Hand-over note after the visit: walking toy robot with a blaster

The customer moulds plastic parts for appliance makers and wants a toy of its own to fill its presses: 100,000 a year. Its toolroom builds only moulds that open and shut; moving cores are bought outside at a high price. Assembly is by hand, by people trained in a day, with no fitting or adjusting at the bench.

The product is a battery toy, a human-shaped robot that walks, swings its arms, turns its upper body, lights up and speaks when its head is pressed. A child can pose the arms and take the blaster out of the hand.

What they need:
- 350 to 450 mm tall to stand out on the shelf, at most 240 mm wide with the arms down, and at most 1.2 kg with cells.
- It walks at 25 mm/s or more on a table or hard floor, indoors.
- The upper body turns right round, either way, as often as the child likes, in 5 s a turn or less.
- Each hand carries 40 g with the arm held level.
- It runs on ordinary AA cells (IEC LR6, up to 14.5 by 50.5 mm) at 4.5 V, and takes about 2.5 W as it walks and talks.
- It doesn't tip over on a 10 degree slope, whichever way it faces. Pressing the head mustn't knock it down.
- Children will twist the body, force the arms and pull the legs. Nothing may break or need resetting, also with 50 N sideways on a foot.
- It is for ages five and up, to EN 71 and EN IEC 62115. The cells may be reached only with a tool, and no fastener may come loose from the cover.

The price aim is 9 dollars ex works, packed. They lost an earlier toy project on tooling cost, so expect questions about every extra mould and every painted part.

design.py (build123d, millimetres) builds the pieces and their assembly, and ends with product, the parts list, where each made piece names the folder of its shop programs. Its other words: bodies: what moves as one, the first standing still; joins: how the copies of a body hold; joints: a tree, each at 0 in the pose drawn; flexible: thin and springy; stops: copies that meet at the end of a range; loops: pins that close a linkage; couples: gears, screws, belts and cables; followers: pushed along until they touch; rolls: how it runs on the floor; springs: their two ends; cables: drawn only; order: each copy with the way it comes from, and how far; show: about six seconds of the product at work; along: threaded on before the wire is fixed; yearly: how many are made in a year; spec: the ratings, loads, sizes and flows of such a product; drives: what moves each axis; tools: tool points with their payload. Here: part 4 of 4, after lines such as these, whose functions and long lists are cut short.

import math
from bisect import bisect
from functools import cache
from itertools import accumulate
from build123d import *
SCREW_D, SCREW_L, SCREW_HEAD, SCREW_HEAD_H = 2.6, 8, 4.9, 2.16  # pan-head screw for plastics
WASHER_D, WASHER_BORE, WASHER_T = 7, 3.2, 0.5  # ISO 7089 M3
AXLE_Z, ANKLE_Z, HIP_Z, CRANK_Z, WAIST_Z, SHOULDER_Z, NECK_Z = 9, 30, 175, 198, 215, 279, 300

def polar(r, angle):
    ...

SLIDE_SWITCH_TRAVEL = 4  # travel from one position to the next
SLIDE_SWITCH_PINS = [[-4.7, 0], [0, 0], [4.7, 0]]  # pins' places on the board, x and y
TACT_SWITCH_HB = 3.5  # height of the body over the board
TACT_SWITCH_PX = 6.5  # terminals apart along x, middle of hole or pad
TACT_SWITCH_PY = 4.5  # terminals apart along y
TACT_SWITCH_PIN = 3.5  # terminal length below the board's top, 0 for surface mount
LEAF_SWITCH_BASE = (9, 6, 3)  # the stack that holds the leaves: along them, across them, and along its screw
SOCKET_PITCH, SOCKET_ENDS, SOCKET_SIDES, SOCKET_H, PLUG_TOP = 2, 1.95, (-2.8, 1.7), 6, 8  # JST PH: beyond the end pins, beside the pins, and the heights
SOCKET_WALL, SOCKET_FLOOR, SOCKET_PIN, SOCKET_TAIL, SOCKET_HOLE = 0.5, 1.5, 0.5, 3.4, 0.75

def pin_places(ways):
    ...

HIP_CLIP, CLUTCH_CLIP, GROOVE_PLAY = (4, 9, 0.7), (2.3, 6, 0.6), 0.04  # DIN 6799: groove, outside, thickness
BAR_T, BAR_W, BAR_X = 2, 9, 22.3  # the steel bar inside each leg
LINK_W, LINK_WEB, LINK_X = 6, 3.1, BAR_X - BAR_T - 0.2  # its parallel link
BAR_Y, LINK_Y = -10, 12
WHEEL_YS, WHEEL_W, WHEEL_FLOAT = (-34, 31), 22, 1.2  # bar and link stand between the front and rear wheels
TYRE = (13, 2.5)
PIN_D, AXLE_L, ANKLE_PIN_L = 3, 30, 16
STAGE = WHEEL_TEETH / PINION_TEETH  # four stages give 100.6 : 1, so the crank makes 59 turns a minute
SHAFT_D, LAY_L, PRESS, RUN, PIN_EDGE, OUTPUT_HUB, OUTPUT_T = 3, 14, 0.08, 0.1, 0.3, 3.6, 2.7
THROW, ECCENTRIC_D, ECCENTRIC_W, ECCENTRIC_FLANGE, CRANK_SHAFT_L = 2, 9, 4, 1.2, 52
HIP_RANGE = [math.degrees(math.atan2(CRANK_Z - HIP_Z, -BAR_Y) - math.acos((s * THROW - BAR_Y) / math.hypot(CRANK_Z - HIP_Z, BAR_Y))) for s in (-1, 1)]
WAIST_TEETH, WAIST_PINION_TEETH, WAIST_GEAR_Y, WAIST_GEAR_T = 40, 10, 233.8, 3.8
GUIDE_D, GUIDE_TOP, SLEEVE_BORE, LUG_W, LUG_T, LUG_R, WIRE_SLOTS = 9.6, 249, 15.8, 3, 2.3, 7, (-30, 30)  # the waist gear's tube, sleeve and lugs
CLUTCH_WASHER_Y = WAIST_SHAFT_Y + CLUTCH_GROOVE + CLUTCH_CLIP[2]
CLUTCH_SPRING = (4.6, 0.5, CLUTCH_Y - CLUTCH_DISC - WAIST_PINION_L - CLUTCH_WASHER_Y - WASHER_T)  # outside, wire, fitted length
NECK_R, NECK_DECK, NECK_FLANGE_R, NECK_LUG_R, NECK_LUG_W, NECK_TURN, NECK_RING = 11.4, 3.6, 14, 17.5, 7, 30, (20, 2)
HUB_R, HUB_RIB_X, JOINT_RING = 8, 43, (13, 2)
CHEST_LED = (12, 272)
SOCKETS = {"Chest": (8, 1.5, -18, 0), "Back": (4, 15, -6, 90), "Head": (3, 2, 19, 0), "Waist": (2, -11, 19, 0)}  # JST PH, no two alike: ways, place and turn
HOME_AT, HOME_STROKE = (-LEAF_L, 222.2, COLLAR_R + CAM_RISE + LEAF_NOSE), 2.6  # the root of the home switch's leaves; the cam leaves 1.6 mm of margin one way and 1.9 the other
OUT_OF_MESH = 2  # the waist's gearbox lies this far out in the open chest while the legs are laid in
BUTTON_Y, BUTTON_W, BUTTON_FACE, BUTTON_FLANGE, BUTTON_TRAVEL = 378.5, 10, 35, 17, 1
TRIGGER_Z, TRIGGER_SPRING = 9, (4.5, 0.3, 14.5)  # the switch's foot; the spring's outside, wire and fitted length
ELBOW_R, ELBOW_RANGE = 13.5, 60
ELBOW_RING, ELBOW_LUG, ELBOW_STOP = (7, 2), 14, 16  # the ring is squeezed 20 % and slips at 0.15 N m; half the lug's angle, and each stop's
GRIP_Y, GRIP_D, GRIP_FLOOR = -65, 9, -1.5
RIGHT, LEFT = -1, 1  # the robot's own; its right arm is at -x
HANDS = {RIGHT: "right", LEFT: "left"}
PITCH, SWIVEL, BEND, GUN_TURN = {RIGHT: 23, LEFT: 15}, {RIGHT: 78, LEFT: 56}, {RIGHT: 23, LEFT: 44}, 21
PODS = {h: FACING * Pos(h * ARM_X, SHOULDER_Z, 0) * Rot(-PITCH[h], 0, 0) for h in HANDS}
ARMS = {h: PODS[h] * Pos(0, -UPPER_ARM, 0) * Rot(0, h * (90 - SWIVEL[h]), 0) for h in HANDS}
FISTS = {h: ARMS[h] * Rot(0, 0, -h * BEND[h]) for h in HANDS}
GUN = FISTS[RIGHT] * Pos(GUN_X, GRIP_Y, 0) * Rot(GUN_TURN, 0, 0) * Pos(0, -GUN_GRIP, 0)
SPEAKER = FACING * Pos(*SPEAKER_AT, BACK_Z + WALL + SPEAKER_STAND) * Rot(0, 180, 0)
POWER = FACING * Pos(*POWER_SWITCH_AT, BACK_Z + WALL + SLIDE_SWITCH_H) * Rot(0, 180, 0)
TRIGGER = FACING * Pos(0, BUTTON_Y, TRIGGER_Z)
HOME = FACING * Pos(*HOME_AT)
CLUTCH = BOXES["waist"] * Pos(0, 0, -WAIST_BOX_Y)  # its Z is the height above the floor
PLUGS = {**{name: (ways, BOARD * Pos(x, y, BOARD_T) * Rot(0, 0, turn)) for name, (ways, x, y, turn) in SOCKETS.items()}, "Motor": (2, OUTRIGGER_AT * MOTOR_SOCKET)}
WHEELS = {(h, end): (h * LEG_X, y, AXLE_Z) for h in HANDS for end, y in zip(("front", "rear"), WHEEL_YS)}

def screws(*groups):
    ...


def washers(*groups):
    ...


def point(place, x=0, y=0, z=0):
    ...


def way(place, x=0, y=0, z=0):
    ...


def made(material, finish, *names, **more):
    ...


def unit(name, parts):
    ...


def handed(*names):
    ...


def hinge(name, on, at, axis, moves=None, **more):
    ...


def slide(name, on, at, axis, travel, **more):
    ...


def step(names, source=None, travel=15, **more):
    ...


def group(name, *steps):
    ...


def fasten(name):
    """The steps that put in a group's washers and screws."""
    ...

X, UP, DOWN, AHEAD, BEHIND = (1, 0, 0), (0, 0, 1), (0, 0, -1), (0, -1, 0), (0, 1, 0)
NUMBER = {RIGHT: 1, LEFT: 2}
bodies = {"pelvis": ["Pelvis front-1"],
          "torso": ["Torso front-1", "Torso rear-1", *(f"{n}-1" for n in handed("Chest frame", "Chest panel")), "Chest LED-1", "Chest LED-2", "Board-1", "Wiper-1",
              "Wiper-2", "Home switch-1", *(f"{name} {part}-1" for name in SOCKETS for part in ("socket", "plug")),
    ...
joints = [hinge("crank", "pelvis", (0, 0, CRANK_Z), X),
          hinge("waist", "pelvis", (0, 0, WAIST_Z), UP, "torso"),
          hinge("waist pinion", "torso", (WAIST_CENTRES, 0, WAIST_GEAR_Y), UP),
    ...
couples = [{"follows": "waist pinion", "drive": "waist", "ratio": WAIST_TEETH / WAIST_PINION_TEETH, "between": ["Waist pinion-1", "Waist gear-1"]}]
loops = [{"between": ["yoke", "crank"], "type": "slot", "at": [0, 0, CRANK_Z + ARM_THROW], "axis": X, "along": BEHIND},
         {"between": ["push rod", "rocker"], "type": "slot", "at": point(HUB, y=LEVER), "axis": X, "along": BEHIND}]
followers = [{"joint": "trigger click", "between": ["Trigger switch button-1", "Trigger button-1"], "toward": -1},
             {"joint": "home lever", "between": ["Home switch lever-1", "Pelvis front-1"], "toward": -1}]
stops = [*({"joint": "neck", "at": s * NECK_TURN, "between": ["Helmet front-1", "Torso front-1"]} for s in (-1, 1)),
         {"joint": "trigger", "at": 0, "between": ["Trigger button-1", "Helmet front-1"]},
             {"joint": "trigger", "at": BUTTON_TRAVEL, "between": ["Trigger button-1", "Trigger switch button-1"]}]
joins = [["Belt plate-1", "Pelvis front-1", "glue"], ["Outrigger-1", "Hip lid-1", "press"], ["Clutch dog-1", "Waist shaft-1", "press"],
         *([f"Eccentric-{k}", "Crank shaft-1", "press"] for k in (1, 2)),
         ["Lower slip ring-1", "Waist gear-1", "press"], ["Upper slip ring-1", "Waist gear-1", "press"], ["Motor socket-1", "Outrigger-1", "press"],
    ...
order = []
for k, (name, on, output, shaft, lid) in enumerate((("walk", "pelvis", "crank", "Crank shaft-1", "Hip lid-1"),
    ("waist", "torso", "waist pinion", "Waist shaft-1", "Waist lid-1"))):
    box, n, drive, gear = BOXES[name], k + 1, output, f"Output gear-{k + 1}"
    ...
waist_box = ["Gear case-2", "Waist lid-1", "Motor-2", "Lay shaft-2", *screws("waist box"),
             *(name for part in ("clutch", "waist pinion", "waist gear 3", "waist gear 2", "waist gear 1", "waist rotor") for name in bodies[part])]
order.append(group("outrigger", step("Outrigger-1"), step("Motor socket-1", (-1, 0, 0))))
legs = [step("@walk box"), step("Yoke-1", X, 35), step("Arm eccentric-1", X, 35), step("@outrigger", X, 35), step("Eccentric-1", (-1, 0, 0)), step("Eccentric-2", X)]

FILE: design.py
for h, hand in HANDS.items():
    n, out = NUMBER[h], (h, 0, 0)
    bar, link, pins = f"Leg bar-{n}", f"Leg link-{n}", [f"Ankle pin-{2 * n - 1}", f"Ankle pin-{2 * n}"]
    bodies |= {f"{hand} leg": [bar, f"Thigh front {hand}-1", f"Thigh rear {hand}-1", f"Shin front-{n}", f"Shin rear-{n}", *screws(f"{hand} thigh", f"{hand} shin")],
               f"{hand} link": [link], f"{hand} foot": [f"Boot {hand}-1", f"Sole {hand}-1", *pins, *screws(f"{hand} sole")]}
    joints += [hinge(f"{hand} hip", "pelvis", (h * BAR_X, BAR_Y, HIP_Z), X, f"{hand} leg", range=HIP_RANGE),
               hinge(f"{hand} link", "pelvis", (h * LINK_X, LINK_Y, HIP_Z), X, range=HIP_RANGE),
               hinge(f"{hand} ankle", f"{hand} leg", (h * BAR_X, BAR_Y, ANKLE_Z), X, f"{hand} foot", range=[-a for a in HIP_RANGE[::-1]])]
    loops += [{"between": [f"{hand} leg", "crank"], "type": "slot", "at": [h * BAR_X, 0, CRANK_Z + h * THROW], "axis": X, "along": UP},
              {"between": [f"{hand} link", f"{hand} foot"], "at": [h * LINK_X, LINK_Y, ANKLE_Z], "axis": X}]
    joins += [[pin, f"Sole {hand}-1", "press"] for pin in pins]
    for k, end in enumerate(("front", "rear"), 2 * n - 1):
        name, tyres = f"{hand} {end}", [f"Tyre-{2 * k - 1}", f"Tyre-{2 * k}"]
        bodies |= {f"{name} axle": [f"Axle-{k}"], f"{name} wheel": [f"Wheel-{k}", *tyres]}
        joints += [slide(f"{name} axle", f"{hand} foot", WHEELS[h, end], AHEAD, (0, WHEEL_FLOAT)), hinge(f"{name} wheel", f"{name} axle", WHEELS[h, end], X)]  # drawn backward, the axle rolls ahead in its slot and the wheel locks on the boot's tooth
        joins += [[tyre, f"Wheel-{k}", "press"] for tyre in tyres]
        order.append(group(name, step(f"Wheel-{k}"), step(tyres[0], (-1, 0, 0)), step(tyres[1], X), step(f"Axle-{k}", X, 30)))
    order += [group(f"{hand} bar", step(bar), step(pins[0], X, 20)), group(f"{hand} link", step(link), step(pins[1], X, 20)),
              group(f"{hand} foot", step(f"Sole {hand}-1"), step(f"@{hand} front", UP, 40), step(f"@{hand} rear", UP, 40), step(f"@{hand} bar", UP),
                  step(f"@{hand} link", UP), step(f"Boot {hand}-1", UP, 215), *fasten(f"{hand} sole"))]
    legs += [step(f"@{hand} foot", out, 30), step(["Hip pin-1", "Hip pin-2"], out, 60) if h == RIGHT else step(["Hip clip-1", "Hip clip-2"], DOWN)]
for h, hand in HANDS.items():
    legs += [step(f"Thigh front {hand}-1", AHEAD, 50), step(f"Thigh rear {hand}-1", BEHIND, 50), *fasten(f"{hand} thigh"),
             step(f"Shin rear-{NUMBER[h]}", BEHIND, 50), step(f"Shin front-{NUMBER[h]}", AHEAD, 50), *fasten(f"{hand} shin")]

order += [group("waist gear", step("Waist gear-1"), step("Upper slip ring-1", DOWN, 25), step("Lower slip ring-1", DOWN, 25), step("Push rod-1", UP, 50)),
          group("legs", *legs, step("@waist gear", path=[[6, 0, 0], [0, 0, 30]]), step("Motor plug-1", path=[[-5.5, 0, 0], [0, 30, 0]]),
              step("Pelvis rear-1", BEHIND, 60), step("Pelvis front-1", AHEAD, 60), *fasten("pelvis front"), *fasten("pelvis rear"), step("Belt plate-1", AHEAD)),
          group("board", step("Board-1"), step([f"{name} socket-1" for name in SOCKETS], BEHIND)),
          *(group(f"{hand} ear", step(f"Ear {hand}-1"), *fasten(f"{hand} ear")) for hand in HANDS.values()),
          group("visor", step("Visor-1"), step("Visor LED-1", BEHIND, 30)),
          group("helmet rear", step("Helmet rear-1"), step(["Trigger switch-1", "Trigger switch button-1"], AHEAD)),
          group("head", step("Helmet front-1"), step("Crest-1", AHEAD, 30), *fasten("crest"), step("@visor", BEHIND, 40), step("Face-1", BEHIND, 40),
              step("Trigger button-1", BEHIND, 45), step("Trigger spring-1", BEHIND, 35),
                step("@right ear", BEHIND, 25), step("@left ear", BEHIND, 25), step("@helmet rear", BEHIND, 60), *fasten("head"), step("Neck ring-1", DOWN)),
          group("chest", step("Torso front-1"), step(["Chest LED-1", "Chest LED-2"], BEHIND, 50),
              *(step(f"{n}-1", AHEAD) for n in handed("Chest panel", "Chest frame")), *fasten("frames"),
                step("@board", BEHIND, 40), *fasten("board"), step(["Wiper-1", "Wiper-2"], BEHIND, 30), *fasten("wipers"),
                step(["Home switch-1", "Home switch lever-1"], BEHIND, 30), *fasten("home"), step("Chest plug-1", BEHIND, 40)),
          group("back", step("Torso rear-1"), step(["Speaker-1", "Speaker cone-1", "Speaker gasket-1", "Speaker terminals-1"], AHEAD, 45), *fasten("speaker"),
              step(["Power switch-1", "Power switch lever-1"], AHEAD, 50),
                *fasten("power switch"), step(["Minus contact-1", "Plus contact-1", "Bridge contact-1", "Bridge contact-2"], BEHIND, 25)),
          group("rocker", step("Shoulder hub-1"), *(step(f"Shoulder ring-{NUMBER[h]}", (h, 0, 0)) for h in HANDS)),
          step("@chest"), step("@waist box", BEHIND, 50), step("Waist plug-1", BEHIND, 40),  # the open chest is the nest
          step("@legs", BEHIND, 80, aside={name: [OUT_OF_MESH, 0, 0] for name in waist_box}), *fasten("waist tab"),
          step("@head", BEHIND, 70), step(["Head plug-1", "Back plug-1"], BEHIND, 40), step("@rocker", BEHIND, 40),
          step("@back", BEHIND, 70), *fasten("torso"),
          *(step(f"Cell-{k}", BEHIND, 25) for k in (1, 2, 3)), group("door", step("Battery door-1"), step("Screw keeper-1", AHEAD)),
              step("@door", path=[[2, 0, 0], [0, 15, 0]]), *fasten("door"),
          group("blaster", step("Blaster inner-1"), step("Muzzle-1", way(GUN, z=1), 25), step("Blaster outer-1", way(GUN, z=1), 25), *fasten("blaster"))]

for h, hand in HANDS.items():
    n, pod, arm, fist = NUMBER[h], PODS[h], ARMS[h], FISTS[h]
    straight, square = {f"{hand} elbow": -BEND[h]}, {f"{hand} swivel": -SWIVEL[h]}
    bodies |= {f"{hand} pod": [f"Pod front {hand}-1", f"Pod rear {hand}-1", *screws(f"{hand} pod")],
               f"{hand} upper arm": [f"Upper arm outer-{n}", f"Upper arm inner-{n}", f"Swivel ring-{n}", f"Elbow ring-{n}", *washers(f"{hand} elbow"),
                   *screws(f"{hand} upper arm", f"{hand} elbow")],
               f"{hand} forearm": [f"Forearm back {hand}-1", f"Forearm palm {hand}-1", *screws(f"{hand} forearm")]}
    joints += [hinge(f"{hand} shoulder", "rocker", point(pod), (-1, 0, 0), f"{hand} pod", after={**straight, f"{hand} swivel": -SWIVEL[h] - 90},
                   holds_by=[f"Shoulder ring-{n}", f"Pod front {hand}-1"]),
               hinge(f"{hand} swivel", f"{hand} pod", point(arm), way(pod, y=-h), f"{hand} upper arm", after={**straight, f"{hand} shoulder": 60},
                   holds_by=[f"Swivel ring-{n}", f"Pod front {hand}-1"]),
               hinge(f"{hand} elbow", f"{hand} upper arm", point(arm), way(arm, z=-h), f"{hand} forearm", range=[-BEND[h], ELBOW_RANGE - BEND[h]],
                   after={f"{hand} shoulder": 30} | square, holds_by=[f"Elbow ring-{n}", f"Forearm palm {hand}-1"])]
    stops += [{"joint": f"{hand} elbow", "at": at, "between": [f"Forearm palm {hand}-1", f"Upper arm outer-{n}"]} for at in (-BEND[h], ELBOW_RANGE - BEND[h])]
    outward, inward = way(arm, z=1), way(arm, z=-1)
    order += [group(f"{hand} forearm", step(f"Forearm back {hand}-1"), step(f"Forearm palm {hand}-1", inward, 30), *fasten(f"{hand} forearm"),
        *([step("@blaster", way(GUN, x=1), 25)] if h == RIGHT else [])),
              group(f"{hand} arm", step(f"Upper arm outer-{n}"), step(f"Upper arm inner-{n}", inward, 30), *fasten(f"{hand} upper arm"),
                  step(f"Swivel ring-{n}", way(pod, y=1)), step(f"Elbow ring-{n}", inward),
                    step(f"@{hand} forearm", inward, 45), *fasten(f"{hand} elbow")),
              group(f"{hand} pod", step(f"@{hand} arm"), step(f"Pod front {hand}-1", way(pod, z=1), 35)),
              step(f"@{hand} pod", way(pod, z=1), 60), step(f"Pod rear {hand}-1", way(pod, z=-1), 40), *fasten(f"{hand} pod")]
bodies["right forearm"] += ["Blaster outer-1", "Blaster inner-1", "Muzzle-1", *screws("blaster")]


def plug(name, pin):
    """Where a wire leaves its plug, and a point just beyond that gives its direction."""
    ways, place = PLUGS[name]
    return [point(place, *pin_places(ways)[pin - 1], z) for z in (PLUG_TOP, PLUG_TOP + 0.5)]


def wire(colour, *spots, on="torso"):
    spots = [Vector(*p) for p in spots]
    runs = [(b - a).normalized() for a, b in zip(spots, spots[1:])]
    heading = [runs[0], *((a + b).normalized() for a, b in zip(runs, runs[1:])), runs[-1]]
    through = [(p, d) for p, d in zip(spots, heading) if not any(0 < (p - end).length < 1 for end in (spots[0], spots[-1]))]
    return {"d": WIRE_D, "finish": f"{colour} plastic", "through": [["head" if p.Z > NECK_Z else on, [round(v, 2) for v in p], [round(v, 3) for v in d]] for p, d in through]}


def shifted(spots, dx=0, dy=0, dz=0):
    return [(x + dx, y + dy, z + dz) for x, y, z in spots]


# One rail: 3 AA cells, 4.5 V, through the power switch, a 1.1 A resettable fuse against shorts and a MOSFET against reversed cells; 0.55 A when it walks and talks.
# Walking motor: a MOSFET over a 0.33 ohm shunt; chest plug 5 and 6, two wipers, two slip rings, the motor plug in the pelvis.
# It takes 0.3 A running and 0.7 A stalled: the controller reads the shunt, and switches it off after half a second over 0.5 A.
# Waist motor: a bridge of four MOSFETs; waist plug. Its clutch keeps it from stalling. If an arm stands in the way, it turns back until the home switch closes.
# Home switch: an input, chest plug 7 and 8. Chest LEDs: one MOSFET, and 150 ohm each; chest plug 1 to 4.
# Cells and speaker: back plug, on a loom long enough to be plugged in with the back 70 mm away. A voice chip and a bridge amplifier give the speaker 0.2 W, through 10 ohm.
# Trigger switch and visor LED: an input, and a MOSFET with 150 ohm; head plug, three wires with slack through the neck.
# All leads are soldered to their parts beforehand, on the bench; the motor socket's go through the outrigger's window, and then on to the motor.
WIRE_D = 0.8  # AWG 28
NECK_LOOP = [(-14, -7, 290), (-8, -1, 290.6), (-2.5, 1, 293), (0, 1, 300), (0, 2, 310), (0, 9, 322), (0, 10, 334)]
TRIGGER_LEGS = [point(TRIGGER, s * TACT_SWITCH_PX / 2, s * TACT_SWITCH_PY / 2, 0.2 - TACT_SWITCH_PIN) for s in (1, -1)]  # diagonal: legs that face each other are joined inside
BACK_LOOP = [(-31, -5, 266), (-31, 10, 267.5), (-31, 16, 263), (-31, 10, 258.5), (-31, -4, 257.5), (-31, -10, 253), (-31, -4, 248.5), (-31, 8, 247)]
UNDER_BOARD = [(0, -13.5, 247), (0, -17, 243), (0, -27, 243), (0, -32.5, 248)]
cables = [
    wire("red", (27.8, 19.5, 288.2), (30.5, 16.8, 286), (33, 16.5, 280), (35, 17, 270), (39.8, 16, 263), (41.5, 15, 256), (38.5, 17, 249.5), (30, 18, 246),
        (24.5, 18.5, 238), (21.3, 21, 230), point(POWER, z=-3)),
    wire("red", *plug("Back", 1), *shifted(BACK_LOOP, 1.8), (-21, 17, 245), (-5, 20, 241.5), (8, 20, 234), (14.5, 21, 228.8), point(POWER, x=SLIDE_SWITCH_PINS[2][0], z=-3)),
    wire("black", *plug("Back", 2), *shifted(BACK_LOOP, -1.8), (-35, 16, 249), (-35.5, 19, 254), (-32.5, 19.5, 258), (-28, 19.5, 258.8)),
    *(wire("white", *plug("Back", k), *shifted([*BACK_LOOP, (-24, 17, 242), (-13, 20, 233), (-4.5, 23.5, 227.5)], 0.6 * s), point(SPEAKER, -s * 1.35, -8.9, -3.9))
        for k, s in ((3, 1), (4, -1))),
    wire("yellow", *plug("Waist", 1), (0.5, -13, 289), (7.5, -13.8, 290), (11.5, -17.8, 289.4), (12.1, -21.7, 289.1)),
    wire("blue", *plug("Waist", 2), (-1.5, -11.5, 290), (8, -11.3, 291.5), (20, -13.3, 290.8), (25, -17.5, 289.3), (25.4, -21.7, 289.1)),
    wire("yellow", *plug("Chest", 5), (-16, -11.5, 248.5), (-8, -11.5, 243), (4, -16, 241), (17, -13, 239), (24.8, -8.2, 232.8), (27, -9.8, 228.2), (27.3, -13.5, 226.6)),
    wire("blue", *plug("Chest", 6), (-21, -12.5, 248), (-23.5, -9.5, 241), (-26, -8.8, 235), (-27.2, -11, 232.3), (-27.3, -14.5, 231.8)),
    wire("yellow", (*polar(9.4, WIRE_SLOTS[0]), 227.3), (*polar(7.3, WIRE_SLOTS[0] + 3), 225.8), (6.2, -1.1, 223), (6.5, -0.8, 218), (7.5, 2, 212), (5, 9, 205), (4.8, 12, 200),
        *plug("Motor", 2)[::-1], on="pelvis"),
    wire("blue", (*polar(9.9, WIRE_SLOTS[1]), 232.5), (*polar(7.5, WIRE_SLOTS[1]), 230.5), (*polar(6.4, WIRE_SLOTS[1] - 10), 227), (6.2, 0.9, 223), (6.2, 1.2, 218), (6.2, 4.5, 212),
        (3.8, 10.5, 205), (3.8, 12, 198.8), *plug("Motor", 1)[::-1], on="pelvis"),
    wire("yellow", point(PLUGS["Motor"][1], *pin_places(2)[1], 0.2 - SOCKET_TAIL), (20.2, 11.5, 203), (20.2, 6.5, 209), (20.8, -3, 210.6), (21.3, -15, 210.8), (23.6, -21, 209.3),
        (24.5, -22.5, 204.8), on="pelvis"),
    wire("blue", point(PLUGS["Motor"][1], *pin_places(2)[0], 0.2 - SOCKET_TAIL), (20.2, 14.5, 198), (20.2, 13.5, 205.5), (20.8, 7, 210.8), (20.8, -4, 211.8), (22.8, -14, 211.3),
        (25.4, -16.5, 205), (25.4, -16.3, 196.5), (25, -18.3, 192.7), (24.6, -21.7, 191.4), on="pelvis"),
    *(wire(colour, *plug("Chest", k), *shifted([(-27, -13.5, 247.5), (-33, -18, 245.5), (-37.5, -19, 241), (-36.7, -18.5, 234), (-33, -17.5, 227)], 0, s / 2), (-31, -18.8, HOME_AT[1] + 1.1 * s + 1.3),
        point(HOME, -LEAF_SWITCH_BASE[0] - 1.8, s * LEAF_SWITCH_BASE[1] / 4, -0.2)) for colour, k, s in (("green", 7, 1), ("black", 8, -1))),
    wire("green", *plug("Head", 1), *shifted(NECK_LOOP, 0.9, -0.9), (3.5, 8, 356), (5.5, 3, 371), (6, 0, 377.5), (5, -2.5, 380.5), TRIGGER_LEGS[0]),
    wire("black", *plug("Head", 3), *shifted(NECK_LOOP, -0.9, 0.9), (-3.5, 8, 356), (-4.5, 2, 372), (-3.4, -2.5, 375.8), TRIGGER_LEGS[1]),
    wire("red", *plug("Head", 2), *NECK_LOOP, (1, 5, 345), (1.2, -6, 353), (1.2, -16.3, 354)),
    wire("black", TRIGGER_LEGS[1], (-4, -4.3, 372), (-3, -4, 362), (-1.2, -9, 355), (-1.2, -16.3, 354)),
    *(wire(colour, *plug("Chest", k), *shifted(UNDER_BOARD, plug("Chest", k)[0][0]), *shifted(run, s), (h * CHEST_LED[0] + 1.2 * s, -34.5, CHEST_LED[1] - 0.3))
      for h, first, run in ((LEFT, 1, [(-7, -34, 256), (3, -34.5, 260), (10.5, -34.5, 265)]), (RIGHT, 3, [(-14, -34.3, 255), (-12.3, -34.5, 264)]))
      for colour, k, s in (("black", first, 1), ("red", first + 1, -1))),
]

MOTOR_TORQUE, MOTOR_STALL, MOTOR_RPM, EFFICIENCY = 0.001, 0.0027, 5900, 0.6  # the 6 V winding on 4.5 V
CLUTCH_SLIP = 0.15  # N m at the waist, which needs 0.06
STRIDE = 32  # two strokes of 25, less the links' play and the ratchets' run-up
RATIO, WAIST_RATIO = STAGE**4, STAGE**4 * WAIST_TEETH / WAIST_PINION_TEETH
product = {
    "name": "Toy walking robot with blaster",
    "yearly": 100000,
    "pieces": {
        **made("ABS", "black plastic", "Pelvis front", "Pelvis rear", "Shin front", "Shin rear", "Torso front", "Torso rear", "Battery door", "Helmet front",
            "Helmet rear", "Trigger button", "Upper arm outer", "Upper arm inner",
               *handed("Boot", "Sole", "Pod front", "Pod rear", "Forearm back", "Forearm palm")),
        **made("ABS", "#b3202a plastic", *handed("Thigh front", "Thigh rear")),
        **made("ABS", "#f0a028 plastic", *handed("Chest frame", "Ear")),
        **made("ABS", "#c4c7cc plastic", "Belt plate", "Face", "Crest"),
        **made("ABS", "#92959b plastic", "Blaster outer", "Blaster inner"),
        **made("PC", "#7c1022 clear plastic", "Visor", "Muzzle", *handed("Chest panel")),
        **made("ABS", "white plastic", "Gear case", "Hip lid", "Waist lid"),
        **made("acetal (POM)", "white plastic", "Cluster gear", "Output gear", "Motor pinion", "Waist pinion", "Waist gear", "Clutch dog", "Eccentric",
            "Arm eccentric", "Outrigger", "Yoke"),
        **made("PA6-GF30", "white plastic", "Push rod"),
        **made("acetal (POM)", "black plastic", "Shoulder hub", "Wheel"),
        **made("steel DC01", "zinc steel", "Leg link"),
        **made("steel C45", "zinc steel", "Crank shaft", "Leg bar"),
        **made("cold-heading steel C10C", "zinc steel", "Waist shaft"),
        **made("bolt steel 23MnB4", "zinc steel", "Hip pin"),
        **made("brass C360", "nickel", "Lower slip ring", "Upper slip ring"),
        **made("phosphor bronze", "phosphor bronze", "Wiper", flexible=True),
        **made("spring steel", "steel", "Trigger spring", "Clutch spring"),
        **made("FR4", "green", "Board"),
        **unit("small brushed DC motor 130, 6 V, 12500 rpm, knurled shaft", [("Motor", "steel", "zinc steel", 16.6), ("Motor shaft", "steel", "steel", 0.27)]),
        **unit("small loudspeaker 28 x 5, 32 ohm, 0.25 W",
            [("Speaker", "zinc steel", "zinc steel", 5.2), ("Speaker gasket", "grey board", "grey", 0.08),
            ("Speaker terminals", "epoxy board with solder pads", "green", 0.03)]),
        "Speaker cone": {"bought": "small loudspeaker 28 x 5, 32 ohm, 0.25 W", "material": "paper or polyester film", "finish": "black", "grams": 0.16,
            "flexible": True},
        **unit("slide switch SPDT, 12.7 x 6.9, 4 mm travel, lever 4",
            [("Power switch", "zinc steel", "zinc steel", 1.54), ("Power switch lever", "pom", "black plastic", 0.3)]),
        **unit("tactile switch 6 x 6 x 5, through-hole, 0.5 N",
            [("Trigger switch", "pa6", "black plastic", 0.25), ("Trigger switch button", "pom", "grey plastic", 0.034)]),
        **unit("leaf switch, normally open, leaf 19 with a round nose, closes after 1 mm, 4.5 mm travel, 0.5 A",
            [("Home switch", "pbt", "black plastic", 0.25), ("Home switch lever", "phosphor bronze", "phosphor bronze", 0.15)]),
        **{f"{name} socket": {"bought": f"JST PH header B{ways}B-PH-K, {ways} pins, 2 A", "material": "nylon with tinned brass pins", "finish": "white plastic", "grams": round(0.06 * ways, 2)}
            for name, (ways, _) in PLUGS.items()},
        **{f"{name} plug": {"bought": f"JST PH plug PHR-{ways} with crimped contacts, 2 A", "material": "nylon", "finish": "white plastic", "grams": round(0.07 * ways, 2)}
            for name, (ways, _) in PLUGS.items()},
        "Plus contact": {"bought": "AA battery contact plate, plus, with solder tab", "material": "nickel-plated steel", "finish": "nickel", "grams": 0.4},
        "Minus contact": {"bought": "AA battery spring contact, minus, with solder tab", "material": "nickel-plated spring steel", "finish": "nickel", "grams": 0.6,
            "flexible": True},
        "Bridge contact": {"bought": "AA battery spring contact, double", "material": "nickel-plated spring steel", "finish": "nickel", "grams": 1.0,
            "flexible": True},
        "Cell": {"bought": "CELL AA", "grams": 23}, "Chest LED": {"bought": "LED 5", "finish": "red clear plastic"},
            "Visor LED": {"bought": "LED 3", "finish": "red clear plastic"},
        **{name: {"bought": "ORING {}x{}".format(*size)} for name,
            size in (("Tyre", TYRE), ("Neck ring", NECK_RING), ("Shoulder ring", JOINT_RING), ("Swivel ring", JOINT_RING),
            ("Elbow ring", ELBOW_RING))},
        **{name: {"bought": f"ISO2338 {PIN_D}x{length}"} for name, length in (("Axle", AXLE_L), ("Ankle pin", ANKLE_PIN_L), ("Lay shaft", LAY_L))},
        "Wide washer": {"bought": "large or penny washer ISO7093 M3, 9 x 0.8, zinc steel", "material": "mild steel", "finish": "zinc steel", "grams": 0.35},
        "Screw keeper": {"bought": "rubber retaining washer 2.2 x 4.4 x 0.5", "material": "rubber", "finish": "black rubber", "grams": 0.01},
        "Hip clip": {"bought": f"DIN6799 {HIP_CLIP[0]}"}, "Clutch clip": {"bought": f"DIN6799 {CLUTCH_CLIP[0]}"}, "Clutch washer": {"bought": "ISO7089 M3"},
        "Washer": {"bought": "ISO7089 M3"}, "Screw": {"bought": f"TAPPING {SCREW_D}x{SCREW_L}"},
    },
    "bodies": bodies, "joins": joins, "joints": joints, "stops": stops, "loops": loops, "couples": couples, "followers": followers,
    "springs": [{"copy": "Trigger spring-1", "from": ["head", point(TRIGGER, z=TACT_SWITCH_HB)],
                 "to": ["trigger", point(TRIGGER, z=TACT_SWITCH_HB + TRIGGER_SPRING[2])]},
                {"copy": "Clutch spring-1", "from": ["waist pinion", point(CLUTCH, z=CLUTCH_WASHER_Y + WASHER_T)],
                 "to": ["clutch", point(CLUTCH, z=CLUTCH_WASHER_Y + WASHER_T + CLUTCH_SPRING[2])]}],
    "drives": [{"joint": "crank", "by": ["Motor-1", "Motor shaft-1"], "rated": round(MOTOR_TORQUE * RATIO * EFFICIENCY, 3),
        "peak": round(MOTOR_STALL * RATIO * EFFICIENCY, 3), "speed": round(6 * MOTOR_RPM / RATIO)},
               {"joint": "waist", "by": ["Motor-2", "Motor shaft-2"], "rated": CLUTCH_SLIP, "peak": CLUTCH_SLIP, "speed": round(6 * MOTOR_RPM / WAIST_RATIO)}],
    "tools": [{"on": f"Forearm back {hand}-1", "at": point(FISTS[h], y=GRIP_Y), "payload_kg": 0.04} for h, hand in HANDS.items()],
    "rolls": {"along": AHEAD, "wheels": [[f"{HANDS[h]} {end} wheel", f"Tyre-{2 * k + 1}"] for k, (h, end) in enumerate(WHEELS)]},
    "cables": cables,
    "order": order,
    "show": [{"move": {"power": SLIDE_SWITCH_TRAVEL}, "seconds": 0.2},
             {"move": {"trigger": BUTTON_TRAVEL}, "seconds": 0.2}, {"move": {"trigger": 0}, "light": True, "seconds": 0.2},
             {"move": {"crank": 720, "roll": 2 * STRIDE}, "seconds": 2.1, "steady": True},
             {"move": {"right shoulder": 60, "left shoulder": 45, "right swivel": -70, "left swivel": -45, "right elbow": -8}, "seconds": 0.8},
             {"move": {"waist": 360}, "seconds": 4, "steady": True},
             {"move": {"neck": 25, "left elbow": 15}, "seconds": 0.5}],
    "spec": {"grams": 920, "volts": 4.5, "watts": 2.5, "size": [214, None, 400]},
}
